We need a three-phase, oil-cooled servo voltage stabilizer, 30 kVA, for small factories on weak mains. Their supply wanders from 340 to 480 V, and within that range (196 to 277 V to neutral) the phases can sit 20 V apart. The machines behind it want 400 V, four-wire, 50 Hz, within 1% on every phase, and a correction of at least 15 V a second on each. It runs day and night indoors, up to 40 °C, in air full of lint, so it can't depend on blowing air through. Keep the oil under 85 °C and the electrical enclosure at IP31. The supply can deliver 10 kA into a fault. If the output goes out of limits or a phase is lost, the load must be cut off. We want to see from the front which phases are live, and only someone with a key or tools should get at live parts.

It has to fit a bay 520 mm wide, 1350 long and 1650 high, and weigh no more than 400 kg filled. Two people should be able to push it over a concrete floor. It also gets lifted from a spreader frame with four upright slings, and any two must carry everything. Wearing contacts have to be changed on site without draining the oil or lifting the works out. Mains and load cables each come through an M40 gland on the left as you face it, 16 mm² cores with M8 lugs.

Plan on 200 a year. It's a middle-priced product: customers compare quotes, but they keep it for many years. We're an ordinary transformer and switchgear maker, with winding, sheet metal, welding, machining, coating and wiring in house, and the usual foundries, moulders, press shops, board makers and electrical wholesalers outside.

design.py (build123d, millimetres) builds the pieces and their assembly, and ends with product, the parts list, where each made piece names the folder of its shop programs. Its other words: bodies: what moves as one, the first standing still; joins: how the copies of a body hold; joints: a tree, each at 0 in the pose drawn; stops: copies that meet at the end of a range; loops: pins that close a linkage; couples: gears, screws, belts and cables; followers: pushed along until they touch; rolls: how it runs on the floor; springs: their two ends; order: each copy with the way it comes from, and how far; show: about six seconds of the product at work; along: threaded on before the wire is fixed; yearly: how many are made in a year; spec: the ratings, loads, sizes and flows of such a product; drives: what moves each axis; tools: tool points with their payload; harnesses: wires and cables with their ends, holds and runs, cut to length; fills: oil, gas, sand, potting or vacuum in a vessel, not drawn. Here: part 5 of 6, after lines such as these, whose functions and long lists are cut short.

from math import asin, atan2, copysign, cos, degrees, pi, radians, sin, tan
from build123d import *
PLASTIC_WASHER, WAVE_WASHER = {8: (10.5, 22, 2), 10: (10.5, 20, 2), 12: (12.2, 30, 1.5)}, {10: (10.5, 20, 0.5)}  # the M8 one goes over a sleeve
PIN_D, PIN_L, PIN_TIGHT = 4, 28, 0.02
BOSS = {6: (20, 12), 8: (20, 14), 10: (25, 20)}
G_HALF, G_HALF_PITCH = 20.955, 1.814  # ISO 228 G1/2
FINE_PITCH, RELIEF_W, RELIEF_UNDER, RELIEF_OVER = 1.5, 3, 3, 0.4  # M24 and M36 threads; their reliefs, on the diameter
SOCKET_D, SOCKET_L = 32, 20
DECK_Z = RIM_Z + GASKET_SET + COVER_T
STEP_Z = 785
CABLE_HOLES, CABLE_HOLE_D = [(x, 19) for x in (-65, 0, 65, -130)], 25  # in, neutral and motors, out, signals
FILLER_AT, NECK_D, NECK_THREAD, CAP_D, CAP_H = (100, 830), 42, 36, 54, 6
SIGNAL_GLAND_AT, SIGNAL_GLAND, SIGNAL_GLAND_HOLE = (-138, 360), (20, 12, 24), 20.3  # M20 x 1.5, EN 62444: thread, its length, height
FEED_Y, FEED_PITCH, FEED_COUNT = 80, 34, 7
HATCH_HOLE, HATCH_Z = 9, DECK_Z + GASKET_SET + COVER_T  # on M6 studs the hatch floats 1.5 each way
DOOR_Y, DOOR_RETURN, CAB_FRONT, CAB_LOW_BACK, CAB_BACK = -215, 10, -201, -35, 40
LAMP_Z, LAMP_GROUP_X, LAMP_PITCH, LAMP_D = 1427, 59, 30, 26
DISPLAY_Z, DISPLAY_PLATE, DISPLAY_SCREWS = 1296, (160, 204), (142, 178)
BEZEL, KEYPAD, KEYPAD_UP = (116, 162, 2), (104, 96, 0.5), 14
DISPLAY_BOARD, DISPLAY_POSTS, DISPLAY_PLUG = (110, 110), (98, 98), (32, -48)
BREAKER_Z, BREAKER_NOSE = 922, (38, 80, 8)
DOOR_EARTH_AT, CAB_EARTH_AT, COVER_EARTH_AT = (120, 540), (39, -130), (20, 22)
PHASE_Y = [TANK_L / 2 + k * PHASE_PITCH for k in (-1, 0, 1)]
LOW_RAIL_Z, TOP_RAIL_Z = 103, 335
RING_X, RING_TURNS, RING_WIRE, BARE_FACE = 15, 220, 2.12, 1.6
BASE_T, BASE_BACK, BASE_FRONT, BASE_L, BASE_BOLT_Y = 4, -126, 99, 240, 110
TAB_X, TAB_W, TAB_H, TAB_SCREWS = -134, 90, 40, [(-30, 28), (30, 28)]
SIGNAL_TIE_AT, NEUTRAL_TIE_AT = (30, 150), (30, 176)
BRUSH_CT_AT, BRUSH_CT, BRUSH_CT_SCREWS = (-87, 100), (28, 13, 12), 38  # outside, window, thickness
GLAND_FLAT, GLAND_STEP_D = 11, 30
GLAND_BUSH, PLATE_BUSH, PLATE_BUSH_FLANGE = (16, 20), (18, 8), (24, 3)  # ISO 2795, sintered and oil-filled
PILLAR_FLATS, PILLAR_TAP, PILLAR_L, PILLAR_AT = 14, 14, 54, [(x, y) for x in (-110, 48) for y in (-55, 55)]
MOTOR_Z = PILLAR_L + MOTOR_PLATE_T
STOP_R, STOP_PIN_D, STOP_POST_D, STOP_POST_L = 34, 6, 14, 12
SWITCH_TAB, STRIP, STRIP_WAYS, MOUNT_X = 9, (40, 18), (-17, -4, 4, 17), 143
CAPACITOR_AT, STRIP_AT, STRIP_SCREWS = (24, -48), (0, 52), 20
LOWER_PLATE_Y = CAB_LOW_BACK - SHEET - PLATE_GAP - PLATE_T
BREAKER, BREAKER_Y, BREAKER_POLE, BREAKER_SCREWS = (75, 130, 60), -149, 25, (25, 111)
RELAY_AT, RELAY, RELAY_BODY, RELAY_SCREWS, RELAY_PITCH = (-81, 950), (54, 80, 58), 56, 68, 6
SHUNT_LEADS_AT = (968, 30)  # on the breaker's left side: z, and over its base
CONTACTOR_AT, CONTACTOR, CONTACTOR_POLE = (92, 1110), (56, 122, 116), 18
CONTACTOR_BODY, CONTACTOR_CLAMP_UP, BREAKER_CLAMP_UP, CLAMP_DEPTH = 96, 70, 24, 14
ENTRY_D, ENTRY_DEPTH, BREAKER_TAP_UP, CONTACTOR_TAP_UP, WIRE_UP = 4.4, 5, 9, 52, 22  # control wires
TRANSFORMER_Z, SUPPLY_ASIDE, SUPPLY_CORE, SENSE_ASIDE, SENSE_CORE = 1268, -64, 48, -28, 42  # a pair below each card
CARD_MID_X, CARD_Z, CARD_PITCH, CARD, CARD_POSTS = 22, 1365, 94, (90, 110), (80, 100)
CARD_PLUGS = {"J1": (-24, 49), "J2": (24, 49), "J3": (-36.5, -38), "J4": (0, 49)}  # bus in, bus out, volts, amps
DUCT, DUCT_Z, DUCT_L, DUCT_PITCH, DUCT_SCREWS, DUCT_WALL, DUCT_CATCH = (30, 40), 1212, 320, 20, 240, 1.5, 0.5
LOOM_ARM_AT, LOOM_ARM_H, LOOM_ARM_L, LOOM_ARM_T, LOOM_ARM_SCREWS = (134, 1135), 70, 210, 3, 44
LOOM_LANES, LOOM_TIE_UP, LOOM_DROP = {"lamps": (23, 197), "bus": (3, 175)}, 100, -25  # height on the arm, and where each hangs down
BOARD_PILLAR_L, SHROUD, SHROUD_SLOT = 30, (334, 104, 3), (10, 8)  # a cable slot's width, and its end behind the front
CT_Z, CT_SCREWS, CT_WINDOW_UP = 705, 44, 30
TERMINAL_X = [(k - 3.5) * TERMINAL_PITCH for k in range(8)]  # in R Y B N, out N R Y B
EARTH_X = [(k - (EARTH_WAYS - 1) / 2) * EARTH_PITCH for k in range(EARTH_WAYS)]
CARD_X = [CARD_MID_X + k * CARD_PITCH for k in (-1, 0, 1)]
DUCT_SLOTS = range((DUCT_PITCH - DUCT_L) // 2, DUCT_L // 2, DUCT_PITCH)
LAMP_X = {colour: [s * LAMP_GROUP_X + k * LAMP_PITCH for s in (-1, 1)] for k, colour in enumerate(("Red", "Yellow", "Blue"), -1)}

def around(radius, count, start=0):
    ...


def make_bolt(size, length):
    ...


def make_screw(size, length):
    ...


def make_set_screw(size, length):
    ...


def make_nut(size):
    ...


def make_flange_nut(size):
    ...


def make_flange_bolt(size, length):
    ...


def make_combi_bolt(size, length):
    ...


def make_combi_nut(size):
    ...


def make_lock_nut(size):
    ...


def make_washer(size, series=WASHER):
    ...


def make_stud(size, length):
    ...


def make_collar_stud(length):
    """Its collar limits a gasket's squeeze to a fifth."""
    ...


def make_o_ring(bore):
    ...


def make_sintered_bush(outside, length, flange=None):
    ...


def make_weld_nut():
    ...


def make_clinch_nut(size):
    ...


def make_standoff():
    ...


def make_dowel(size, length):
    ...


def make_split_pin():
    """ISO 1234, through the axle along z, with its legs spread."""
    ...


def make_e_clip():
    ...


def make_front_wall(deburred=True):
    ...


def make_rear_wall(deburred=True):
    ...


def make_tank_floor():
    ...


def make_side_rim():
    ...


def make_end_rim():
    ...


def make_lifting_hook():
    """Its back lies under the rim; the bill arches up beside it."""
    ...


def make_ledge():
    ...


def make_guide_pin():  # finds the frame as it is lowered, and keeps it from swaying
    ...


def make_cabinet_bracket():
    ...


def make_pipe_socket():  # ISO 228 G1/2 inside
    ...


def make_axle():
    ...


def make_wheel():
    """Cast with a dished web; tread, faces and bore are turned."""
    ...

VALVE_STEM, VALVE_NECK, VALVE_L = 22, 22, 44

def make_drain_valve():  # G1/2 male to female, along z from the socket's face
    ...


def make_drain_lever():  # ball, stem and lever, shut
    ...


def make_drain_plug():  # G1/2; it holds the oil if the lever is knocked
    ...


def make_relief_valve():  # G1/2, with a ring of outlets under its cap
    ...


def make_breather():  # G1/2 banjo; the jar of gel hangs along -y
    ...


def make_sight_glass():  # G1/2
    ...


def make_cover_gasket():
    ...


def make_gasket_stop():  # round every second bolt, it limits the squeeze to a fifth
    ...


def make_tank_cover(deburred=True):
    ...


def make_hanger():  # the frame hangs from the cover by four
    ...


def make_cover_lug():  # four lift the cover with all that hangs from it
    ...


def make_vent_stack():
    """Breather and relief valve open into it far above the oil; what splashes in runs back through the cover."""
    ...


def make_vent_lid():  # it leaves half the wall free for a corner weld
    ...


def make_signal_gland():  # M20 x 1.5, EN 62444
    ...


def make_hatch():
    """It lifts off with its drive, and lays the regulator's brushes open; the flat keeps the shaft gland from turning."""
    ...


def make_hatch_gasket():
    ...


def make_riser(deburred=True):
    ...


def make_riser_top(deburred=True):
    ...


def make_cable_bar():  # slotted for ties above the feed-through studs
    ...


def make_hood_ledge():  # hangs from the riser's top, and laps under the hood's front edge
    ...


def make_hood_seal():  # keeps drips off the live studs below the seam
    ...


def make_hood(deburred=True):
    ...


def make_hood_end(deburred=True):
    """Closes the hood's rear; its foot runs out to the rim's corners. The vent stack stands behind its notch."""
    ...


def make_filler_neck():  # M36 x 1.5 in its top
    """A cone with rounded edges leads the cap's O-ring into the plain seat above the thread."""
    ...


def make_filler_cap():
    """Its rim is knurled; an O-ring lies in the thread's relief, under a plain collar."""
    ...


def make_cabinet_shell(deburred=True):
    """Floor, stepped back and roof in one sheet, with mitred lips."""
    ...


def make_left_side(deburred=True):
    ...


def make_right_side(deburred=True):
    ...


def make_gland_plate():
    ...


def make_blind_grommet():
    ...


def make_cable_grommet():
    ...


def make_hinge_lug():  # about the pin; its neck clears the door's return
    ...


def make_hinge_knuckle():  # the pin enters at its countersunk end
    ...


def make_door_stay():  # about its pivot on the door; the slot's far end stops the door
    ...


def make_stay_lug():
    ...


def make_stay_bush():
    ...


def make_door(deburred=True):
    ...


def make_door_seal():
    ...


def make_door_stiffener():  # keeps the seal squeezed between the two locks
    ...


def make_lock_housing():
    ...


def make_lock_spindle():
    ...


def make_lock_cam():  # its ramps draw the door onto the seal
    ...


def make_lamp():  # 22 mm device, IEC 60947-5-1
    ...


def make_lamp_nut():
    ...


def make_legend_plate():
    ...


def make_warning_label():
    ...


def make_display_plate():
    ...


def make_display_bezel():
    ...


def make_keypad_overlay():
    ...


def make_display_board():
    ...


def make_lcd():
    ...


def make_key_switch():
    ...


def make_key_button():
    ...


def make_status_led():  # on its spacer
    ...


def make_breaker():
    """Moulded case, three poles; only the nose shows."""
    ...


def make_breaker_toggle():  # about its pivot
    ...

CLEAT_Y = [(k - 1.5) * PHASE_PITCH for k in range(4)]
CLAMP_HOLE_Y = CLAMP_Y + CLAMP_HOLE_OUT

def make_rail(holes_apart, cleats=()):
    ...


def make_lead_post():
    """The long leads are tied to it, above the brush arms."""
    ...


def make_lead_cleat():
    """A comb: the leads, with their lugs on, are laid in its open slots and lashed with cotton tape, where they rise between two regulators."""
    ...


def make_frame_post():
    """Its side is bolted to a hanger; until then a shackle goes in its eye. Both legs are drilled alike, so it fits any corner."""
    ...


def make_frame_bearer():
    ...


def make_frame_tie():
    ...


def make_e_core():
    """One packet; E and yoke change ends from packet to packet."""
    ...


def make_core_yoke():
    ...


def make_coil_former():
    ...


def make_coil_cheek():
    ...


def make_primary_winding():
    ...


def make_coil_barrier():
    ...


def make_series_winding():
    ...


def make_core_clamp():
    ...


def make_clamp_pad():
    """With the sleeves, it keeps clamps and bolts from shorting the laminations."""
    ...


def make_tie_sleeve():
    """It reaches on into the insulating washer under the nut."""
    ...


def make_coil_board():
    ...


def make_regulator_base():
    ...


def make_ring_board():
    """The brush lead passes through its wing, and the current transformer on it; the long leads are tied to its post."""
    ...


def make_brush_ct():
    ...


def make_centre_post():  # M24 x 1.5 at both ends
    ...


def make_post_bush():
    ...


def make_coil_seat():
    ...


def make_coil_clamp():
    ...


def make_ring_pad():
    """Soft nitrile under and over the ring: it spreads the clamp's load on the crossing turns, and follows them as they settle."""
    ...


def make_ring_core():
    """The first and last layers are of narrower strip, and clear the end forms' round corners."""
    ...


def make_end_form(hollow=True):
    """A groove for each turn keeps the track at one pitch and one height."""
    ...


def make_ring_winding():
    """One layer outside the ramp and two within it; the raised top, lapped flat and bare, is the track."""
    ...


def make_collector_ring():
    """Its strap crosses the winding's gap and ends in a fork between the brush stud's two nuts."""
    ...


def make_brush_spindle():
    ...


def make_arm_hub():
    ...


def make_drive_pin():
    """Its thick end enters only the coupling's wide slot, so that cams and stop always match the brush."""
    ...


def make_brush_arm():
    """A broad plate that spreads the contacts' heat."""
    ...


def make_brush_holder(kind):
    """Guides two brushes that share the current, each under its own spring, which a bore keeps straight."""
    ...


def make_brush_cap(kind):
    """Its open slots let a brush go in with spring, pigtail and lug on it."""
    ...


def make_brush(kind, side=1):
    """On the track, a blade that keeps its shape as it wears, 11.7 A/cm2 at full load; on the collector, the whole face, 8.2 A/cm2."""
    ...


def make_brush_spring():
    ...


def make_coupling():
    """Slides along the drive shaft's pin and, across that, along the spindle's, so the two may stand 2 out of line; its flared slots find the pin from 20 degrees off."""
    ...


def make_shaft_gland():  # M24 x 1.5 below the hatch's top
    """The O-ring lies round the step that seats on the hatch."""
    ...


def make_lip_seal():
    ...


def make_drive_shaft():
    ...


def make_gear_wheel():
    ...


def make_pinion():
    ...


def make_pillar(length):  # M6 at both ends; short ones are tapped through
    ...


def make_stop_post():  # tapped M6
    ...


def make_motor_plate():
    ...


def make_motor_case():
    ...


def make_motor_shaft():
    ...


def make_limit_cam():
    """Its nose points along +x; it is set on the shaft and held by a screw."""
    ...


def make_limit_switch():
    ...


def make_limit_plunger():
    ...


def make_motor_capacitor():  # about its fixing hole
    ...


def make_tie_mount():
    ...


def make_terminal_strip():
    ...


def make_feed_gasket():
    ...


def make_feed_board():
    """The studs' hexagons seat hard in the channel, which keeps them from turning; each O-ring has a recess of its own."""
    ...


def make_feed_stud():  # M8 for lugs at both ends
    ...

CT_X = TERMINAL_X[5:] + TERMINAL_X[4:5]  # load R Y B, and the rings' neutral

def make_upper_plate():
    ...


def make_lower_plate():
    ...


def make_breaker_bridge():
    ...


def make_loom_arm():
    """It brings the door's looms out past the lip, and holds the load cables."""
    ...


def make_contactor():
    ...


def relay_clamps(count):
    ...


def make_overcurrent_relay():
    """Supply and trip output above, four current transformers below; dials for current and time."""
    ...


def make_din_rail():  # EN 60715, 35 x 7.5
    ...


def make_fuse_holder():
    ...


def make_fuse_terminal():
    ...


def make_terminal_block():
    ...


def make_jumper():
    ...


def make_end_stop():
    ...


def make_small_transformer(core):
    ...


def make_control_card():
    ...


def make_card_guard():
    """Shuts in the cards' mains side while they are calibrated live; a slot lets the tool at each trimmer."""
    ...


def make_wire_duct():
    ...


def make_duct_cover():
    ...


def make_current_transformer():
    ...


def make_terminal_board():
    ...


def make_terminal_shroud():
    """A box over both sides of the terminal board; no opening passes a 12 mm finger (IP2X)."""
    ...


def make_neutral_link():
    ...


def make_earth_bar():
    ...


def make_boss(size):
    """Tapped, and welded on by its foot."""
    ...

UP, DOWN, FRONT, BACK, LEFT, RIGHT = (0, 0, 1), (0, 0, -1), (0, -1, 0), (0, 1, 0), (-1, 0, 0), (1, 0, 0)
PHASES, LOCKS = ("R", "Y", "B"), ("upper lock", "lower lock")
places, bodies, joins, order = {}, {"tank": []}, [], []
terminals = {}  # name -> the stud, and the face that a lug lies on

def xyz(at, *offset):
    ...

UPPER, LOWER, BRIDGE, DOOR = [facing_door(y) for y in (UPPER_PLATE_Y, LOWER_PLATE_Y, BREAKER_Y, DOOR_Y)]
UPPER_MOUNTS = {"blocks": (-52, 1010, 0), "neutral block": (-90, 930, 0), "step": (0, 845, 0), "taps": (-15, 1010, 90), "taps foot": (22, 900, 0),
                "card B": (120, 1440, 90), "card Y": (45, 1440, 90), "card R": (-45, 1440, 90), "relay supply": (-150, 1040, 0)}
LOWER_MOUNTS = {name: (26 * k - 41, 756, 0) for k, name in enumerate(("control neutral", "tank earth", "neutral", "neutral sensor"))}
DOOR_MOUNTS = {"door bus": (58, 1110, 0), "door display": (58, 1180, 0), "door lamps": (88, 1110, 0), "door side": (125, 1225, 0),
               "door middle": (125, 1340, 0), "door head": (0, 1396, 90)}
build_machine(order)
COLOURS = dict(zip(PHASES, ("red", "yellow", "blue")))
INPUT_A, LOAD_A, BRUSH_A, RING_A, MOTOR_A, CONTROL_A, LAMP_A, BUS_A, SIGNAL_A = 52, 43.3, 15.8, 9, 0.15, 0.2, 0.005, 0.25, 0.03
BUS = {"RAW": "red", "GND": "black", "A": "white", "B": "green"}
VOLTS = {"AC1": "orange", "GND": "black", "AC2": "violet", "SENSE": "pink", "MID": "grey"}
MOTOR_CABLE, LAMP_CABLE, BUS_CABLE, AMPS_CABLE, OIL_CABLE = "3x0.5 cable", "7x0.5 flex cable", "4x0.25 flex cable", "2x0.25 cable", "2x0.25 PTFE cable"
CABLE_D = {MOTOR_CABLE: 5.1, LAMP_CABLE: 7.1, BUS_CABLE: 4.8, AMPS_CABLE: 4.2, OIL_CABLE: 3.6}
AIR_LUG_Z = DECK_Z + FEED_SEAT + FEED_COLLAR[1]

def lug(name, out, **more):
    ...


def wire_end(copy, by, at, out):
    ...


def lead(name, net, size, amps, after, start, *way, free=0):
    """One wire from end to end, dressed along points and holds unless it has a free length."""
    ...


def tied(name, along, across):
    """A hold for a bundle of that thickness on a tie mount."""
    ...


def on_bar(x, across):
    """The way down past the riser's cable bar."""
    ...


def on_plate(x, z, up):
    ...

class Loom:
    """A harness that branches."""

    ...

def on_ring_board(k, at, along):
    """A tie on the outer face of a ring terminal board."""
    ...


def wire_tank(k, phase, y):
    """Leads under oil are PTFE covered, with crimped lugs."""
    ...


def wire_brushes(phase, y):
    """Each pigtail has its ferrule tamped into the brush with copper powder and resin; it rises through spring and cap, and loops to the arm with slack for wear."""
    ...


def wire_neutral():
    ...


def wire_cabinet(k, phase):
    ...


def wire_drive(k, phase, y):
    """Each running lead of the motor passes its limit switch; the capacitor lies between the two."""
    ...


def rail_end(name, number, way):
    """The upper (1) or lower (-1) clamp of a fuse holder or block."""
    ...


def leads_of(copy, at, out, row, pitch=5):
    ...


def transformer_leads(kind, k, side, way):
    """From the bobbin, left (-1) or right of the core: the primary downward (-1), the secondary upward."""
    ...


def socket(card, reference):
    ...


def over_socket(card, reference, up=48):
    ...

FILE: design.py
def wire_motor_trunk():
    """A cable to each drive: from the terminal blocks in the cabinet, down the riser and along the cover."""
    trunk, (hole_x, hole_y), (block_x, block_z, _) = Loom("Motor trunk", "@cabinet"), CABLE_HOLES[1], UPPER_MOUNTS["blocks"]
    across, up = 10.6, 10.1
    run_z, strip_z = DECK_Z + up, HATCH_Z + MOTOR_Z + 10
    riser_x, riser_y, riser_z = tied("riser", DOWN, across)["at"]
    drives = [trunk.tie("drive " + phase, BACK, across) for phase in PHASES]
    trunk.run(trunk.tie("blocks", DOWN, across), on_plate(block_x, 975, up), on_plate(hole_x, 885, up), trunk.tie("step", DOWN, across), on_plate(hole_x, 825, up),
              (hole_x + 1, hole_y + 5, 800), (hole_x + 1, hole_y + 5, 755), (riser_x, riser_y, 722), trunk.tie("riser", DOWN, across),
              (riser_x, riser_y, riser_z - 35), (riser_x - 5, 120, 630), (MOUNT_X, 155, run_z), *drives)
    for k, (phase, y) in enumerate(zip(PHASES, PHASE_Y)):
        strip, strip_y = "strip " + phase, y + STRIP_AT[1] + STRIP[1] / 2
        trunk.ends[strip] = wire_end(f"Terminal strip-{k + 1}", "ferrule", (RING_X, strip_y, strip_z), BACK) | {
            "pins": {str(way + 1): [RING_X + STRIP_WAYS[way], strip_y, strip_z] for way in (0, 2, 3)}}
        trunk.run(drives[k], (MOUNT_X, y + 30, run_z), (MOUNT_X - 20, y + 65, strip_z - 25), (RING_X + 50, y + 85, strip_z), (RING_X + 40, y + 130, strip_z), (RING_X, y + 130, strip_z), strip)
        jacket = trunk.jacket_end("jacket " + phase, on_plate(block_x + 6 * (k - 1), block_z + 45, up), UP)
        cores = (("N", "black"), ("BOOST " + phase, "brown"), ("BUCK " + phase, "grey"))
        trunk.cable(MOTOR_CABLE, jacket, strip, cores, MOTOR_A, pins=(1, 4, 3))
        trunk.run("blocks", jacket)
        for pin, ((net, colour), block) in enumerate(zip(cores, (("Neutral block", 4 + k), ("Terminal block", 2 * k + 1), ("Terminal block", 2 * k + 2))), 1):
            name = f"{colour} {phase}"
            trunk.ends[name] = rail_end(*block, -1)
            trunk.run(name, on_plate(trunk.ends[name]["at"][0], 1085, WIRE_UP), on_plate(block_x + 6 * (k - 1), block_z + 55, up), jacket)
            trunk.wires.append([net, name + ".1", f"{jacket}.{pin}", "0.5 mm2 " + colour, MOTOR_A])


def wire_taps():
    """To the lower clamps of fuse holders and neutral blocks."""
    after, y, level = "@upper plate", BREAKER_Y - BREAKER_TAP_UP, UPPER_MOUNTS["taps"][1]
    under, foot_x = 2 * BREAKER_Z - level, UPPER_MOUNTS["taps foot"][0]  # below the breaker, and up behind it
    loom = Loom("Input taps", after)
    loom.run(loom.fork("breaker", (foot_x, y + 40, under), BACK), on_plate(foot_x, under, 8), loom.tie("taps foot", UP, 6.4),
             on_plate(foot_x, level, 8), loom.tie("taps", LEFT, 6.4), on_plate(-28, level, 8),
             on_plate(-42, level, WIRE_UP), loom.fork("fuses", on_plate(-95, level, WIRE_UP), LEFT), cover="sleeve")
    for k, phase in enumerate(PHASES):
        size, x, pole, fuse = f"1.5 mm2 {COLOURS[phase]}", (k - 1) * BREAKER_POLE, "pole " + phase, "fuse " + phase
        loom.ends[pole] = wire_end("Breaker-1", "ferrule", (x, y, BREAKER_Z - BREAKER[1] / 2 + ENTRY_DEPTH), DOWN)
        loom.ends[fuse] = rail_end("Fuse holder", 1 + k, -1)
        loom.run(pole, (x, y, under), "breaker")
        loom.run("fuses", on_plate(loom.ends[fuse]["at"][0], level + 6 * k, WIRE_UP), fuse)
        loom.wires.append(["MAINS " + phase, pole + ".1", fuse + ".1", size, CONTROL_A])
        x, z, fuse = CONTACTOR_AT[0] + (k - 1) * CONTACTOR_POLE, 1042 - 6 * k, rail_end("Fuse holder", 4 + k, -1)
        ahead, behind = [wire_end("Contactor-1", "ferrule", on_plate(x, CONTACTOR_AT[1] + way * (CONTACTOR_BODY / 2 - ENTRY_DEPTH), CONTACTOR_TAP_UP), (0, 0, way)) for way in (-1, 1)]
        lead("Output tap " + phase, "OUT " + phase, size, CONTROL_A, after, ahead, on_plate(x, z, CONTACTOR_TAP_UP), on_plate(fuse["at"][0], z, WIRE_UP), fuse)
        beside, high, low, up, fuse = CONTACTOR_AT[0] - 36, 1176 + 6 * k, 1076 - 6 * k, 46 + 6 * k, rail_end("Fuse terminal", 1 + k, -1)
        lead("Load tap " + phase, "LOAD " + phase, size, LAMP_A, after, behind, on_plate(x, high, CONTACTOR_TAP_UP), on_plate(beside, high, up), on_plate(beside, low, up),
             on_plate(fuse["at"][0], low, WIRE_UP), fuse)
    block, x = rail_end("Neutral block", 1, -1), LOWER_MOUNTS["control neutral"][0]
    lead("Control neutral", "N", "1.5 mm2 black", 4 * CONTROL_A, "@lower plate", lug("mains N", UP), (TERMINAL_X[3], -105, 668), xyz(LOWER, x, 720, 6.3),
         tied("control neutral", UP, 3), xyz(LOWER, x, 810, 6.3), on_plate(-90, 850, 6.3), tied("neutral block", UP, 3), on_plate(-90, 1030, 6.3),
         on_plate(block["at"][0], 1080, WIRE_UP), block)


def over_hinge(loom, name, side, across, reach, slack):
    """Out along one side of the loom arm, and in a hanging loop to the door."""
    (rise, out), x, z = LOOM_LANES[name], LOOM_ARM_AT[0] + LOOM_ARM_T / 2 + side * (LOOM_ARM_T / 2 + across / 2 + 0.3), LOOM_ARM_AT[1]
    loom.holds["arm"] = {"tie": "Loom arm-1", "at": on_plate(x, z + rise, LOOM_TIE_UP), "along": list(FRONT)}
    loom.holds["arm tip"] = {"tie": "Loom arm-1", "at": on_plate(x, z + LOOM_DROP, out), "along": list(DOWN)}
    loom.run("arm", on_plate(x, z + rise, out - 15), "arm tip", free=reach)
    start, end = Vector(loom.holds["arm tip"]["at"]), Vector(tied("door " + name, UP, across)["at"])
    half = (start - end) / 2
    way = [end + half * (1 + u) + Vector(DOWN) * (slack / 2 + half.length * (v - pi / 2)) for u, v in around(1, 12)[:7]]
    loom.run("arm tip", *[xyz(Pos(point)) for point in way], loom.tie("door " + name, UP, across), free=slack)
    return x, z + rise


def wire_control():
    """All at mains voltage that runs in the duct, and on to the lamps. Two wires in one clamp share a twin ferrule."""
    loom, fine = Loom("Control loom", "@cabinet"), "0.75 mm2 "
    ends, wires, coil_z = loom.ends, loom.wires, CONTACTOR_AT[1] + CONTACTOR_BODY / 2 - ENTRY_DEPTH
    for name, side in (("A1", 1), ("A2", -1)):
        ends[name] = wire_end("Contactor-1", "ferrule", on_plate(CONTACTOR_AT[0] + side * CONTACTOR_POLE, coil_z, WIRE_UP), UP)
    ends |= {f"N{number}": rail_end("Neutral block", number, 1) for number in range(1, 7)}
    wires += [["OUT FUSED B>TRIP IN", "output fuse B.1", "card R.1", fine + "white", CONTROL_A], ["TRIP OUT>TRIP IN", "card R.2", "card Y.1", fine + "white", CONTROL_A],
              ["TRIP OUT>TRIP IN", "card Y.2", "card B.1", fine + "white", CONTROL_A], ["TRIP OUT>COIL", "card B.2", "A1.1", fine + "white", CONTROL_A],
              ["N", "N5.1", "A2.1", fine + "black", CONTROL_A]]
    for k, (phase, colour) in enumerate(COLOURS.items()):
        card, sensor, supply, net = "card " + phase, "sensor " + phase, "supply " + phase, "OUT FUSED " + phase
        ends |= {"input fuse " + phase: rail_end("Fuse holder", 1 + k, 1), "output fuse " + phase: rail_end("Fuse holder", 4 + k, 1),
                 "load fuse " + phase: rail_end("Fuse terminal", 1 + k, 1),
                 "boost " + phase: rail_end("Terminal block", 2 * k + 1, 1), "buck " + phase: rail_end("Terminal block", 2 * k + 2, 1),
                 sensor: transformer_leads("Sensing", k, -1, -1), supply: transformer_leads("Supply", k, -1, -1), card: socket(k, "J5") | {"out": list(DOWN)}}
        wires += [[net + ">LINE", f"output fuse {phase}.1", card + ".4", fine + colour, CONTROL_A], ["LINE>" + net, card + ".4", sensor + ".1", fine + colour, SIGNAL_A],
                  ["IN FUSED " + phase, f"input fuse {phase}.1", supply + ".1", fine + colour, SIGNAL_A],
                  *[["N", f"N{1 + k}.1", name + ".2", fine + "black", SIGNAL_A] for name in (supply, sensor)],
                  ["BOOST>BOOST " + phase, card + ".3", f"boost {phase}.1", fine + "brown", MOTOR_A], ["BUCK>BUCK " + phase, card + ".5", f"buck {phase}.1", fine + "grey", MOTOR_A]]

    slots = set()
    for name, end in ends.items():
        x, side = end["at"][0] if "at" in end else CARD_X[PHASES.index(name[-1])], -end["out"][2]
        slot = min(DUCT_SLOTS, key=lambda at: abs(at - x))
        through = slot + (x - slot) / 3 * (side < 0)
        loom.run(name, on_plate(x, DUCT_Z + side * (27 if end.get("by") == "lead" else 38), WIRE_UP), on_plate(through, DUCT_Z + side * 19, WIRE_UP),
                 loom.fork(f"slot {DUCT_SLOTS.index(slot) + 1}", on_plate(slot, DUCT_Z, WIRE_UP), RIGHT))
        slots.add(DUCT_SLOTS.index(slot) + 1)
    forks = [f"slot {number}" for number in sorted(slots)]
    loom.run(*forks, **{"in": "Wire duct-1"})
    wire_lamps(loom, forks[-1])
    wire_trip(loom, forks[0])


def relay_end(way, clamps):
    """Some of the overcurrent relay's upper (1) or lower (-1) clamps."""
    pins = [xyz(BRIDGE, RELAY_AT[0] + x, RELAY_AT[1] + way * (RELAY_BODY / 2 - ENTRY_DEPTH), WIRE_UP) for x in clamps]
    middle = [(a + b) / 2 for a, b in zip(pins[0], pins[-1])]
    return wire_end("Overcurrent relay-1", "ferrule", middle, (0, 0, way)) | {"pins": {str(k): pin for k, pin in enumerate(pins, 1)}}


def wire_trip(loom, duct_end):
    """The overcurrent relay's supply leaves the duct at its left end and is linked on to its trip contact; the shunt trip comes with its two leads."""
    clamps, (x, z, _), beside, high, up = relay_clamps(4), UPPER_MOUNTS["relay supply"], -DUCT_L / 2 - 16, RELAY_AT[1] + 62, 7.1
    relay = loom.ends["relay"] = relay_end(1, clamps[:2])
    loom.wires += [["OUT FUSED R", "output fuse R.1", "relay.1", "0.75 mm2 red", CONTROL_A], ["N", "N4.1", "relay.2", "0.75 mm2 black", CONTROL_A]]
    loom.run(duct_end, on_plate(beside, DUCT_Z, WIRE_UP), on_plate(beside, z + 42, up), on_plate(x, z + 20, up), loom.tie("relay supply", DOWN, 4.6),
             on_plate(x, high, up), (x, relay["at"][1], high), loom.fork("over relay", (*relay["at"][:2], high), RIGHT), "relay")
    (leads_z, leads_up), contact = SHUNT_LEADS_AT, relay_end(1, clamps[2:])
    loom.ends |= {"shunt trip": leads_of("Breaker-1", xyz(BRIDGE, -BREAKER[0] / 2, leads_z, leads_up), LEFT, FRONT, 3), "trip contact": contact}
    loom.wires += [["OUT FUSED R", "relay.1", "trip contact.1", "0.75 mm2 red", CONTROL_A],
                   ["SHUNT TRIP", "shunt trip.1", "trip contact.2", "0.5 mm2 white", CONTROL_A], ["N", "shunt trip.2", "relay.2", "0.5 mm2 black", CONTROL_A]]
    gap_x = RELAY_AT[0] + RELAY[0] / 2 + 3
    loom.run("over relay", loom.fork("over contact", (*contact["at"][:2], high), RIGHT), "trip contact")
    loom.run("shunt trip", xyz(BRIDGE, gap_x, leads_z, leads_up), xyz(BRIDGE, gap_x, high, leads_up), "over contact")


def wire_lamps(loom, duct_end):
    """Seven numbered cores cross the hinge; the neutral is looped from lamp to lamp."""
    ends, wires, flex, across, z = loom.ends, loom.wires, "0.5 mm2 flex ", CABLE_D[LAMP_CABLE], DOOR_MOUNTS["door head"][1]
    x, arm_z = over_hinge(loom, "lamps", -1, across, 130, 300)
    loom.run(duct_end, on_plate(x, DUCT_Z, WIRE_UP), loom.jacket_end("plate jacket", on_plate(x, DUCT_Z - 22, WIRE_UP), UP))
    loom.run("plate jacket", on_plate(x, arm_z, WIRE_UP + 12), "arm", free=100)
    cores = [(f"{net} FUSED {phase}", colour, f"{fuse} fuse {phase}.1", f"{side} lamp {phase}.1")
             for net, fuse, side in (("IN", "input", "input"), ("LOAD", "load", "output")) for phase, colour in COLOURS.items()]
    loom.cable(LAMP_CABLE, "plate jacket", "door jacket", [core[:2] for core in cores] + [("N", "black")], 3 * LAMP_A)
    for pin, (net, colour, fuse, lamp) in enumerate(cores, 1):
        wires += [[net, fuse, f"plate jacket.{pin}", flex + colour, LAMP_A], [net, f"door jacket.{pin}", lamp, flex + colour, LAMP_A]]
    wires.append(["N", "N6.1", "plate jacket.7", flex + "black", 3 * LAMP_A])
    y, row, neutral = tied("door head", LEFT, across)["at"][1], [], "door jacket.7"
    lamps = sorted(((x, k, side) for k, two in enumerate(LAMP_X.values()) for side, x in enumerate(two)), reverse=True)
    for x, k, side in lamps:
        name, floor = f"{('input', 'output')[side]} lamp {PHASES[k]}", DOOR_Y + 34
        ends[name] = wire_end(f"{list(LAMP_X)[k]} lamp-{side + 1}", "ferrule", (x, floor, LAMP_Z), BACK) | {
            "pins": {"1": [x - 5, floor, LAMP_Z], "2": [x + 5, floor, LAMP_Z]}, "after": "@door"}
        wires.append(["N", neutral, name + ".2", flex + "black", 3 * LAMP_A])
        neutral = name + ".2"
        if x > lamps[-1][0]:
            row.append(loom.fork("to " + name, (x + 14, y, z), LEFT))
        loom.run(row[-1], (x, y, z), (x, floor + 38, z), (x, floor + 38, LAMP_Z), name)
    up, side = DOOR_MOUNTS["door lamps"][0], DOOR_MOUNTS["door middle"][0]
    loom.run("door lamps", (up, y, 1140), (side, y, 1195), loom.tie("door side", UP, across), free=123)
    loom.straight("door side", loom.tie("door middle", UP, across))
    loom.run("door middle", loom.jacket_end("door jacket", (side, y, DOOR_MOUNTS["door middle"][1] + 30), UP, body="door", after="@door"), free=30)
    loom.run("door jacket", (side, y, z), *row[:3], loom.tie("door head", LEFT, across), *row[3:])


def wire_signals():
    """Extra-low voltage, kept out of the duct."""
    top_z = CARD_Z + CARD_PLUGS["J1"][1]
    for k in (1, 2):
        link = Loom("Bus link " + PHASES[k], "@upper plate")
        link.ends.update(a=socket(k - 1, "J2"), b=socket(k, "J1"))
        link.wires += [[net, f"a.{pin}", f"b.{pin}", "AWG22 flex " + colour, BUS_A] for pin, (net, colour) in enumerate(BUS.items(), 1)]
        link.run("a", over_socket(k - 1, "J2"), over_socket(k, "J1"), "b", cover="twisted")
    bus, across = Loom("Display bus", "@door"), CABLE_D[BUS_CABLE]
    bus.ends.update(a=socket(2, "J2"), b={"board": "Display board-1", "ref": "J1"})
    bus.cable(BUS_CABLE, "a", "b", BUS.items(), BUS_A)
    x, z = over_hinge(bus, "bus", 1, across, 95, 380)
    wall_x, wall_y, _ = tied("wall bus", DOWN, across)["at"]
    bus.run("a", over_socket(2, "J2", 62), on_plate(wall_x - 12, top_z, 62), (wall_x, wall_y, 1380), bus.tie("wall bus", DOWN, across), free=140)
    bus.straight("wall bus", bus.tie("wall bus foot", DOWN, across))
    bus.run("wall bus foot", (wall_x, wall_y, z + 30), on_plate(x + 20, z, LOOM_TIE_UP - 30), "arm", free=140)
    (x, y, _), plug_x, plug_z = tied("door bus", UP, across)["at"], DISPLAY_PLUG[0], DISPLAY_Z + KEYPAD_UP + DISPLAY_PLUG[1]
    bus.straight("door bus", bus.tie("door display", UP, across))
    bus.run("door display", (x, y, 1195), (plug_x, DOOR_Y + 60, plug_z - 35), (plug_x, DOOR_Y + 60, plug_z), "b", free=130)

    for k, middle in enumerate(CARD_X):
        volts, x, z = Loom("Volts " + PHASES[k], "@upper plate"), middle + CARD_PLUGS["J3"][0], TRANSFORMER_Z + 32
        volts.ends.update(supply=transformer_leads("Supply", k, 1, 1), sensor=transformer_leads("Sensing", k, -1, 1), card=socket(k, "J3"))
        leads = ("supply.1", "supply.2", "supply.3", "sensor.1", "sensor.2")
        volts.wires += [[net, start, f"card.{pin}", "AWG22 flex " + colour, BUS_A if "supply" in start else SIGNAL_A]
                        for pin, (start, (net, colour)) in enumerate(zip(leads, VOLTS.items()), 1)]
        fork = volts.fork("fork", on_plate(x, z + 14, 46), UP)
        for name in ("supply", "sensor"):
            volts.run(name, on_plate(volts.ends[name]["at"][0], z - 4, WIRE_UP), on_plate(x, z, 46), fork)
        volts.run(fork, over_socket(k, "J3", 46), "card")


def wire_amps():
    """A cable from each current transformer, up the right wall and down to its card."""
    loom, across, up, low_z, high_z = Loom("Amps loom", "@lower plate"), 8.8, 9.2, 760, UPPER_MOUNTS["card R"][1]
    wall_x, wall_y, _ = tied("wall foot", UP, across)["at"]
    wall = [loom.tie("wall " + name, UP, across) for name in ("foot", "middle", "head")]
    for k, (phase, x) in enumerate(zip(PHASES, TERMINAL_X[5:])):
        sensor, card = "sensor " + phase, "plug " + phase
        loom.ends[sensor], loom.ends[card] = leads_of(f"Current transformer-{k + 1}", xyz(LOWER, x, CT_Z + 11, 10), UP, RIGHT, 3), socket(k, "J4")
        loom.cable(AMPS_CABLE, sensor, card, (("CT", "white"), ("MID", "brown")), SIGNAL_A)
        fork = loom.fork("from " + PHASES[max(k, 1)], xyz(LOWER, TERMINAL_X[5 + max(k, 1)] + 22, low_z, 10), RIGHT)
        loom.run(sensor, xyz(LOWER, x, low_z, 10), fork)
        x = UPPER_MOUNTS["card " + phase][0] - 42
        loom.run(loom.tie("card " + phase, LEFT, across), on_plate(x, high_z, up), on_plate(x, high_z, 60), over_socket(k, "J4", 60), card)
    loom.run("from Y", "from B", (wall_x, wall_y, low_z), *wall, (wall_x, wall_y, high_z), on_plate(150, high_z, 14), on_plate(134, high_z, up), "card B", "card Y", "card R")

def wire_overcurrent():
    """From the brush leads' current transformers through the cover and up the riser to the relay; the neutral's has a cable of its own."""
    loom, across, late = Loom("Overcurrent loom", "@cover"), 7.6, {"after": "@cabinet"}
    (gland_x, gland_y), (hole_x, hole_y), z = SIGNAL_GLAND_AT, CABLE_HOLES[3], TOP_RAIL_Z + SIGNAL_TIE_AT[1]
    under = loom.fork("under cover", (gland_x, gland_y, z + 40), UP)
    for k, (phase, y) in enumerate(zip(PHASES, PHASE_Y)):
        sensor, post = "sensor " + phase, "post " + phase
        x, y, top = RING_X + TAB_X + BRUSH_CT[2] / 2, y + BRUSH_CT_AT[0], TOP_RAIL_Z + BRUSH_CT_AT[1] + BRUSH_CT[0] / 2
        loom.ends[sensor] = leads_of(f"Brush current transformer-{k + 1}", (x, y, top), UP, RIGHT, 3)
        loom.cable(OIL_CABLE, sensor, "relay", ((f"CT {phase} S1", "white"), (f"CT {phase} S2", "brown")), SIGNAL_A, pins=(2 * k + 1, 2 * k + 2))
        if k == 1:
            loom.run(sensor, (x, y, z - 8), (gland_x, gland_y, z + 16), under)
        else:
            way = 1 - k
            loom.holds[post] = on_ring_board(k // 2, SIGNAL_TIE_AT, (0, way, 0))
            post_x, post_y, _ = loom.holds[post]["at"]
            loom.run(sensor, (x, y, z - 8), (gland_x, y, z), (gland_x, post_y - 70 * way, z), (post_x, post_y - 35 * way, z), post,
                     (post_x, post_y + 50 * way, z), (gland_x, post_y + 80 * way, z), (gland_x, gland_y, z), under)
    loom.holds["gland"] = {"by": "Signal gland-1", "at": [gland_x, gland_y, DECK_Z + SIGNAL_GLAND[2] / 2], "along": list(UP)}
    riser_x, riser_y, riser_z = tied("riser left", UP, across)["at"]
    loom.run(under, "gland", (gland_x, gland_y, riser_z - 40), (riser_x, riser_y, riser_z - 40), loom.tie("riser left", UP, across))
    loom.ends["relay"] = relay_end(-1, relay_clamps(8)[:6]) | late | {"fitted_in_place": True}  # the ferrules go on once the cables are through the gland
    loom.holds["bridge"] = tied("relay phases", UP, across) | late
    x, y, _ = loom.holds["bridge"]["at"]
    loom.run("riser left", (riser_x, riser_y, riser_z + 25), (hole_x, hole_y, STEP_Z - 35), (hole_x, hole_y, STEP_Z + 32), (x, y, STEP_Z + 32), "bridge", "relay")
    loom, across = Loom("Neutral amps", "@lower plate"), CABLE_D[AMPS_CABLE]
    loom.ends.update(sensor=leads_of("Current transformer-4", xyz(LOWER, CT_X[3], CT_Z + 11, 10), UP, RIGHT, 3), relay=relay_end(-1, relay_clamps(8)[6:]))
    loom.cable(AMPS_CABLE, "sensor", "relay", (("CT N S1", "white"), ("CT N S2", "brown")), SIGNAL_A)
    ties = [loom.tie(name, UP, across) for name in ("neutral sensor", "relay neutral")]
    loom.run("sensor", ties[0], *[(*loom.holds[name]["at"][:2], STEP_Z + 20) for name in ties], ties[1], "relay")


def wire_earth():
    size = "16 mm2 green-yellow"
    bar_y, window_y = xyz(terminals["earth 1"][1])[1] - 3, LOWER_PLATE_Y - CT_WINDOW_UP
    hole_x, hole_y = CABLE_HOLES[1]
    x, y, z = tied("neutral", UP, 4.2)["at"]
    lead("Neutral", "N", "4 mm2 black", RING_A, "@cabinet", lug("load N", UP), (CT_X[3], -106, 662), (CT_X[3], window_y, 682), (CT_X[3], window_y, 722),
         (x, y, z - 12), tied("neutral", UP, 4.2), (x, y, 812), (hole_x + 5, hole_y - 4, 812), (hole_x + 5, hole_y - 4, 740),
         *on_bar(0, 4.2), (0, 30, AIR_LUG_Z + 2), lug("air N", FRONT))
    x, y, _ = tied("tank earth", UP, 7)["at"]
    lead("Tank earth", "PE", size, 0, "@cabinet", lug("earth 3", UP), (TERMINAL_X[3], bar_y, 525), (TERMINAL_X[3], y, 565), (TERMINAL_X[3], y, 670), (x, y, 720), tied("tank earth", UP, 7), (x, y, 812),
         (hole_x - 4, hole_y - 3, 812), (hole_x - 4, hole_y - 3, 740), *on_bar(-FEED_PITCH / 2, 7), (-FEED_PITCH / 2, COVER_EARTH_AT[1], 598), lug("cover earth", LEFT))
    lead("Cabinet earth", "PE", size, 0, "@lower plate", lug("earth 5", DOWN), (EARTH_X[4], bar_y, 401), lug("cabinet earth", BACK))
    lead("Door earth", "PE", "4 mm2 flex green-yellow", 0, "@door", lug("earth 6", (0.6, 0, 0.8)), (100, -104, 525), (140, -130, 505), (130, -175, 470), lug("door earth", DOWN), free=300)


for number, (letter, axis_y) in enumerate(zip(PHASES, PHASE_Y)):
    wire_tank(number, letter, axis_y)
    wire_brushes(letter, axis_y)
    wire_drive(number, letter, axis_y)
    wire_cabinet(number, letter)
wire_motor_trunk()
wire_taps()
wire_control()
wire_signals()
wire_amps()
wire_overcurrent()
wire_neutral()
wire_earth()


def copies(name, piece):
    return [at * piece for at in places[name]]


if __name__ == "__main__":
    assembly = Compound(children=[
        *copies("Tank floor", make_tank_floor()),  # Tank floor
        *copies("Front wall", make_front_wall()),  # Front wall
        *copies("Rear wall", make_rear_wall()),  # Rear wall
        *copies("End rim", make_end_rim()),  # End rim
        *copies("Side rim", make_side_rim()),  # Side rim
        *copies("Lifting hook", make_lifting_hook()),  # Lifting hook
        *copies("Ledge", make_ledge()),  # Ledge
        *copies("Guide pin", make_guide_pin()),  # Guide pin
        *copies("Axle", make_axle()),  # Axle
        *copies("Cabinet bracket", make_cabinet_bracket()),  # Cabinet bracket
        *copies("Pipe socket", make_pipe_socket()),  # Pipe socket
        *copies("Tank earth boss", make_boss(10)),  # Tank earth boss
        *copies("Wheel", make_wheel()),  # Wheel
        *copies("Split pin", make_split_pin()),  # Split pin
        *copies("Sight glass", make_sight_glass()),  # Sight glass
        *copies("Drain valve", make_drain_valve()),  # Drain valve
        *copies("Drain lever", make_drain_lever()),  # Drain lever
        *copies("Drain plug", make_drain_plug()),  # Drain plug
        *copies("Breather", make_breather()),  # Breather
        *copies("Relief valve", make_relief_valve()),  # Relief valve
        *copies("Lower rail", make_rail(2 * CLAMP_HOLE_Y)),  # Lower rail
        *copies("Upper rail", make_rail(2 * BASE_BOLT_Y, CLEAT_Y)),  # Upper rail
        *copies("Frame post", make_frame_post()),  # Frame post
        *copies("Frame bearer", make_frame_bearer()),  # Frame bearer
        *copies("Frame tie", make_frame_tie()),  # Frame tie
        *copies("Lead cleat", make_lead_cleat()),  # Lead cleat
        *copies("Lead post", make_lead_post()),  # Lead post
        *copies("E core", make_e_core()),  # E core
        *copies("Core yoke", make_core_yoke()),  # Core yoke
        *copies("Core clamp", make_core_clamp()),  # Core clamp
        *copies("Clamp pad", make_clamp_pad()),  # Clamp pad
        *copies("Tie sleeve", make_tie_sleeve()),  # Tie sleeve
        *copies("Insulating washer", make_washer(8, PLASTIC_WASHER)),  # Insulating washer
        *copies("Coil former", make_coil_former()),  # Coil former
        *copies("Coil cheek", make_coil_cheek()),  # Coil cheek
        *copies("Primary winding", make_primary_winding()),  # Primary winding
        *copies("Coil barrier", make_coil_barrier()),  # Coil barrier
        *copies("Series winding", make_series_winding()),  # Series winding
        *copies("Coil terminal board", make_coil_board()),  # Coil terminal board
        *copies("Regulator base", make_regulator_base()),  # Regulator base
        *copies("Centre post", make_centre_post()),  # Centre post
        *copies("Post bush", make_post_bush()),  # Post bush
        *copies("Coil seat", make_coil_seat()),  # Coil seat
        *copies("Coil clamp", make_coil_clamp()),  # Coil clamp
        *copies("Ring pad", make_ring_pad()),  # Ring pad
        *copies("Ring core", make_ring_core()),  # Ring core
        *copies("End form", make_end_form()),  # End form
        *copies("Ring winding", make_ring_winding()),  # Ring winding
        *copies("Ring terminal board", make_ring_board()),  # Ring terminal board
        *copies("Brush current transformer", make_brush_ct()),  # Brush current transformer
        *copies("Collector ring", make_collector_ring()),  # Collector ring
        *copies("Brush spindle", make_brush_spindle()),  # Brush spindle
        *copies("Drive pin", make_drive_pin()),  # Drive pin
        *copies("Arm hub", make_arm_hub()),  # Arm hub
        *copies("Brush arm", make_brush_arm()),  # Brush arm
        *copies("Track brush holder", make_brush_holder("track")),  # Track brush holder
        *copies("Brush holder", make_brush_holder("collector")),  # Brush holder
        *copies("Track brush cap", make_brush_cap("track")),  # Track brush cap
        *copies("Brush cap", make_brush_cap("collector")),  # Brush cap
        *copies("Brush", make_brush("track", -1)),  # Brush
        *copies("Outer brush", make_brush("track")),  # Outer brush
        *copies("Collector brush", make_brush("collector")),  # Collector brush
        *copies("Brush spring", make_brush_spring()),  # Brush spring
        *copies("Spindle clip", make_e_clip()),  # Spindle clip
        *copies("Cross pin", make_dowel(PIN_D, PIN_L)),  # Cross pin
        *copies("Cover gasket", make_cover_gasket()),  # Cover gasket
        *copies("Gasket stop", make_gasket_stop()),  # Gasket stop
        *copies("Tank cover", make_tank_cover()),  # Tank cover
        *copies("Hanger", make_hanger()),  # Hanger
        *copies("Cover lug", make_cover_lug()),  # Cover lug
        *copies("Vent stack", make_vent_stack()),  # Vent stack
        *copies("Vent lid", make_vent_lid()),  # Vent lid
        *copies("Signal gland", make_signal_gland()),  # Signal gland
        *copies("Gland nut M20", make_nut(20)),  # Gland nut M20
        *copies("Hatch", make_hatch()),  # Hatch
        *copies("Hatch gasket", make_hatch_gasket()),  # Hatch gasket
        *copies("Riser", make_riser()),  # Riser
        *copies("Riser top", make_riser_top()),  # Riser top
        *copies("Hood ledge", make_hood_ledge()),  # Hood ledge
        *copies("Hood seal", make_hood_seal()),  # Hood seal
        *copies("Cable bar", make_cable_bar()),  # Cable bar
        *copies("Cover earth boss", make_boss(6)),  # Cover earth boss
        *copies("Filler neck", make_filler_neck()),  # Filler neck
        *copies("Filler cap", make_filler_cap()),  # Filler cap
        *copies("Cap seal", make_o_ring(NECK_THREAD - RELIEF_UNDER)),  # Cap seal
        *copies("Feed-through gasket", make_feed_gasket()),  # Feed-through gasket
        *copies("Feed-through board", make_feed_board()),  # Feed-through board
        *copies("Feed-through stud", make_feed_stud()),  # Feed-through stud
        *copies("Stud seal", make_o_ring(8)),  # Stud seal
        *copies("Gland seal", make_o_ring(GLAND_STEP_D)),  # Gland seal
        *copies("Shaft gland", make_shaft_gland()),  # Shaft gland
        *copies("Lip seal", make_lip_seal()),  # Lip seal
        *copies("Gland bush", make_sintered_bush(*GLAND_BUSH)),  # Gland bush
        *copies("Plate bush", make_sintered_bush(*PLATE_BUSH, PLATE_BUSH_FLANGE)),  # Plate bush
        *copies("Thrust washer", make_washer(12, PLASTIC_WASHER)),  # Thrust washer
        *copies("Drive shaft", make_drive_shaft()),  # Drive shaft
        *copies("Coupling", make_coupling()),  # Coupling
        *copies("Gear wheel", make_gear_wheel()),  # Gear wheel
        *copies("Pinion", make_pinion()),  # Pinion
        *copies("Stop pin", make_dowel(STOP_PIN_D, 20)),  # Stop pin
        *copies("Stop post", make_stop_post()),  # Stop post
        *copies("Motor pillar", make_pillar(PILLAR_L)),  # Motor pillar
        *copies("Motor plate", make_motor_plate()),  # Motor plate
        *copies("Motor case", make_motor_case()),  # Motor case
        *copies("Motor shaft", make_motor_shaft()),  # Motor shaft
        *copies("Limit cam", make_limit_cam()),  # Limit cam
        *copies("Limit switch", make_limit_switch()),  # Limit switch
        *copies("Limit plunger", make_limit_plunger()),  # Limit plunger
        *copies("Motor capacitor", make_motor_capacitor()),  # Motor capacitor
        *copies("Terminal strip", make_terminal_strip()),  # Terminal strip
        *copies("Tie mount", make_tie_mount()),  # Tie mount
        *copies("Hood", make_hood()),  # Hood
        *copies("Hood end", make_hood_end()),  # Hood end
        *copies("Cabinet shell", make_cabinet_shell()),  # Cabinet shell
        *copies("Left side", make_left_side()),  # Left side
        *copies("Right side", make_right_side()),  # Right side
        *copies("Hinge lug", make_hinge_lug()),  # Hinge lug
        *copies("Hinge pin", make_dowel(PIN_D, PIN_L)),  # Hinge pin
        *copies("Gland plate", make_gland_plate()),  # Gland plate
        *copies("Blind grommet", make_blind_grommet()),  # Blind grommet
        *copies("Cable grommet", make_cable_grommet()),  # Cable grommet
        *copies("Plate boss", make_boss(8)),  # Plate boss
        *copies("Earth boss", make_boss(6)),  # Earth boss
        *copies("Upper plate", make_upper_plate()),  # Upper plate
        *copies("Lower plate", make_lower_plate()),  # Lower plate
        *copies("Breaker bridge", make_breaker_bridge()),  # Breaker bridge
        *copies("Loom arm", make_loom_arm()),  # Loom arm
        *copies("Control card", make_control_card()),  # Control card
        *copies("Guard pillar", make_pillar(PILLAR_L)),  # Guard pillar
        *copies("Card guard", make_card_guard()),  # Card guard
        *copies("Breaker", make_breaker()),  # Breaker
        *copies("Breaker toggle", make_breaker_toggle()),  # Breaker toggle
        *copies("Overcurrent relay", make_overcurrent_relay()),  # Overcurrent relay
        *copies("Contactor", make_contactor()),  # Contactor
        *copies("Sensing transformer", make_small_transformer(SENSE_CORE)),  # Sensing transformer
        *copies("Supply transformer", make_small_transformer(SUPPLY_CORE)),  # Supply transformer
        *copies("Wire duct", make_wire_duct()),  # Wire duct
        *copies("Duct cover", make_duct_cover()),  # Duct cover
        *copies("DIN rail", make_din_rail()),  # DIN rail
        *copies("Fuse holder", make_fuse_holder()),  # Fuse holder
        *copies("Fuse terminal", make_fuse_terminal()),  # Fuse terminal
        *copies("Terminal block", make_terminal_block()),  # Terminal block
        *copies("Neutral block", make_terminal_block()),  # Neutral block
        *copies("Neutral jumper", make_jumper()),  # Neutral jumper
        *copies("End stop", make_end_stop()),  # End stop
        *copies("Current transformer", make_current_transformer()),  # Current transformer
        *copies("Board pillar", make_pillar(BOARD_PILLAR_L)),  # Board pillar
        *copies("Power terminal board", make_terminal_board()),  # Power terminal board
        *copies("Terminal shroud", make_terminal_shroud()),  # Terminal shroud
        *copies("Neutral link", make_neutral_link()),  # Neutral link
        *copies("Earth bar", make_earth_bar()),  # Earth bar
        *copies("Door", make_door()),  # Door
        *copies("Hinge knuckle", make_hinge_knuckle()),  # Hinge knuckle
        *copies("Door stiffener", make_door_stiffener()),  # Door stiffener
        *copies("Door stay", make_door_stay()),  # Door stay
        *copies("Stay lug", make_stay_lug()),  # Stay lug
        *copies("Stay bush", make_stay_bush()),  # Stay bush
        *copies("Friction washer", make_washer(10, PLASTIC_WASHER)),  # Friction washer
        *copies("Wave washer", make_washer(10, WAVE_WASHER)),  # Wave washer
        *copies("Door seal", make_door_seal()),  # Door seal
        *copies("Lock housing", make_lock_housing()),  # Lock housing
        *copies("Lock spindle", make_lock_spindle()),  # Lock spindle
        *copies("Lock cam", make_lock_cam()),  # Lock cam
        *copies("Lock nut", make_nut(22)),  # Lock nut
        *copies("Red lamp", make_lamp()),  # Red lamp
        *copies("Yellow lamp", make_lamp()),  # Yellow lamp
        *copies("Blue lamp", make_lamp()),  # Blue lamp
        *copies("Lamp nut", make_lamp_nut()),  # Lamp nut
        *copies("Legend plate", make_legend_plate()),  # Legend plate
        *copies("Warning label", make_warning_label()),  # Warning label
        *copies("Display plate", make_display_plate()),  # Display plate
        *copies("Display bezel", make_display_bezel()),  # Display bezel
        *copies("Keypad overlay", make_keypad_overlay()),  # Keypad overlay
        *copies("Display board", make_display_board()),  # Display board
        *copies("Display", make_lcd()),  # Display
        *copies("Status LED", make_status_led()),  # Status LED
        *copies("Key switch", make_key_switch()),  # Key switch
        *copies("Key button", make_key_button()),  # Key button
        *copies("Bolt M8x30", make_bolt(8, 30)),  # Bolt M8x30
        *copies("Flange bolt M8x30", make_flange_bolt(8, 30)),  # Flange bolt M8x30
        *copies("Flange bolt M8x16", make_flange_bolt(8, 16)),  # Flange bolt M8x16
        *copies("Flange bolt M8x20", make_flange_bolt(8, 20)),  # Flange bolt M8x20
        *copies("Hanger bolt M8x20", make_flange_bolt(8, 20)),  # Hanger bolt M8x20
        *copies("Flange bolt M8x12", make_flange_bolt(8, 12)),  # Flange bolt M8x12
        *copies("Flange bolt M6x12", make_flange_bolt(6, 12)),  # Flange bolt M6x12
        *copies("Flange bolt M6x16", make_flange_bolt(6, 16)),  # Flange bolt M6x16
        *copies("Tie bolt M8x100", make_flange_bolt(8, 100)),  # Tie bolt M8x100
        *copies("Bolt M6x12", make_combi_bolt(6, 12)),  # Bolt M6x12
        *copies("Bolt M8x16", make_combi_bolt(8, 16)),  # Bolt M8x16
        *copies("Bolt M6x20", make_bolt(6, 20)),  # Bolt M6x20
        *copies("Terminal screw M6x25", make_flange_bolt(6, 25)),  # Terminal screw M6x25
        *copies("Power stud M8x40", make_bolt(8, 40)),  # Power stud M8x40
        *copies("Screw M3x6", make_screw(3, 6)),  # Screw M3x6
        *copies("Screw M3x10", make_screw(3, 10)),  # Screw M3x10
        *copies("Screw M3x25", make_screw(3, 25)),  # Screw M3x25
        *copies("Screw M4x6", make_screw(4, 6)),  # Screw M4x6
        *copies("Screw M4x8", make_screw(4, 8)),  # Screw M4x8
        *copies("Screw M4x10", make_screw(4, 10)),  # Screw M4x10
        *copies("Screw M4x12", make_screw(4, 12)),  # Screw M4x12
        *copies("Screw M4x16", make_screw(4, 16)),  # Screw M4x16
        *copies("Screw M4x40", make_screw(4, 40)),  # Screw M4x40
        *copies("Screw M5x8", make_screw(5, 8)),  # Screw M5x8
        *copies("Screw M5x12", make_screw(5, 12)),  # Screw M5x12
        *copies("Set screw M4x12", make_set_screw(4, 12)),  # Set screw M4x12
        *copies("Set screw M5x8", make_set_screw(5, 8)),  # Set screw M5x8
        *copies("Set screw M6x10", make_set_screw(6, 10)),  # Set screw M6x10
        *copies("Set screw M6x30", make_set_screw(6, 30)),  # Set screw M6x30
        *copies("Nut M4", make_nut(4)),  # Nut M4
        *copies("Flange nut M6", make_flange_nut(6)),  # Flange nut M6
        *copies("Lock nut M6", make_lock_nut(6)),  # Lock nut M6
        *copies("Flange nut M8", make_flange_nut(8)),  # Flange nut M8
        *copies("Bolt M10x20", make_combi_bolt(10, 20)),  # Bolt M10x20
        *copies("Combi nut M6", make_combi_nut(6)),  # Combi nut M6
        *copies("Combi nut M8", make_combi_nut(8)),  # Combi nut M8
        *copies("Brass flange nut M6", make_flange_nut(6)),  # Brass flange nut M6
        *copies("Brass flange nut M8", make_flange_nut(8)),  # Brass flange nut M8
        *copies("Thin nut M24", make_nut(24)),  # Thin nut M24
        *copies("Washer M16", make_washer(16)),  # Washer M16
        *copies("Brass washer M8", make_washer(8)),  # Brass washer M8
        *copies("Collar stud M6x16", make_collar_stud(16)),  # Collar stud M6x16
        *copies("Collar stud M6x20", make_collar_stud(20)),  # Collar stud M6x20
        *copies("Weld stud M6x10", make_stud(6, 10)),  # Weld stud M6x10
        *copies("Weld nut M8", make_weld_nut()),  # Weld nut M8
        *copies("Clinch nut M4", make_clinch_nut(4)),  # Clinch nut M4
        *copies("Clinch nut M5", make_clinch_nut(5)),  # Clinch nut M5
        *copies("Standoff M3x12", make_standoff()),  # Standoff M3x12
    ])


# ======== The product
GREY, CREAM, YELLOW, BROWN, PAPER = "#4b4d55 paint", "#e2dccb paint", "#dcb94e plastic", "#6b3f22 plastic", "#b98f58 plastic"
VALVE = "brass ball valve G1/2 with lever"
MOTOR = "reversible AC synchronous motor 240 V 25 W, 60 rpm, 1 N m"
LIMIT = "micro limit switch 250 V 5 A with plunger"
MCCB = "moulded-case circuit breaker 3-pole 63 A 500 V 10 kA with control taps on the mains side and 230 V shunt trip"
LOCK = "quarter-turn panel lock 22 mm for double-bit key"
FOAM = "self-adhesive soft NBR sponge strip 12 x 17, 5 kPa at 30%"
KEY = "tactile key switch 12 x 12 with cap, 12 V 50 mA"


def thread(male, size, pitch, start, end):
    return {"male": male, "d": size, "pitch": pitch, "from": [0, 0, start], "to": [0, 0, end]}


def made(folder, material, finish, **more):
    return {"folder": folder, "material": material, "finish": finish, **more}


def bought(name, finish=None, grams=None, threads=None, **more):
    return {key: value for key, value in {"bought": name, "finish": finish, "grams": grams, "threads": threads, **more}.items() if value}


pieces = {
    "Tank floor": made("tank_floor", "mild steel S235", GREY),
    "Front wall": made("front_wall", "mild steel S235", GREY),
    "Rear wall": made("rear_wall", "mild steel S235", GREY),
    "End rim": made("end_rim", "mild steel S235", GREY),
    "Side rim": made("side_rim", "mild steel S235", GREY),
    "Lifting hook": made("lifting_hook", "mild steel S235", GREY),
    "Ledge": made("ledge", "mild steel S235", GREY),
    "Guide pin": made("guide_pin", "mild steel S235", GREY),
    "Axle": made("axle", "mild steel S235", GREY),
    "Cabinet bracket": made("cabinet_bracket", "mild steel S235", GREY),
    "Pipe socket": made("pipe_socket", "mild steel S235", GREY, threads=[thread(False, G_HALF, G_HALF_PITCH, SOCKET_L, 0)]),
    "Tank earth boss": made("tank_earth_boss", "mild steel S235", GREY, threads=[thread(False, 10, 1.5, BOSS[10][1], 0)]),
    "Wheel": made("wheel", "cast iron", "#5e2426 paint"),
    "Split pin": bought("split pin ISO 1234 4x25", "zinc steel", 3, set=True),
    "Sight glass": bought("oil sight glass G1/2", "brass", 35, [thread(True, G_HALF, G_HALF_PITCH, 0, -10)]),
    "Drain valve": bought(VALVE, "brass", 130, [thread(True, G_HALF, G_HALF_PITCH, 0, -12), thread(False, G_HALF, G_HALF_PITCH, VALVE_L, 32)]),
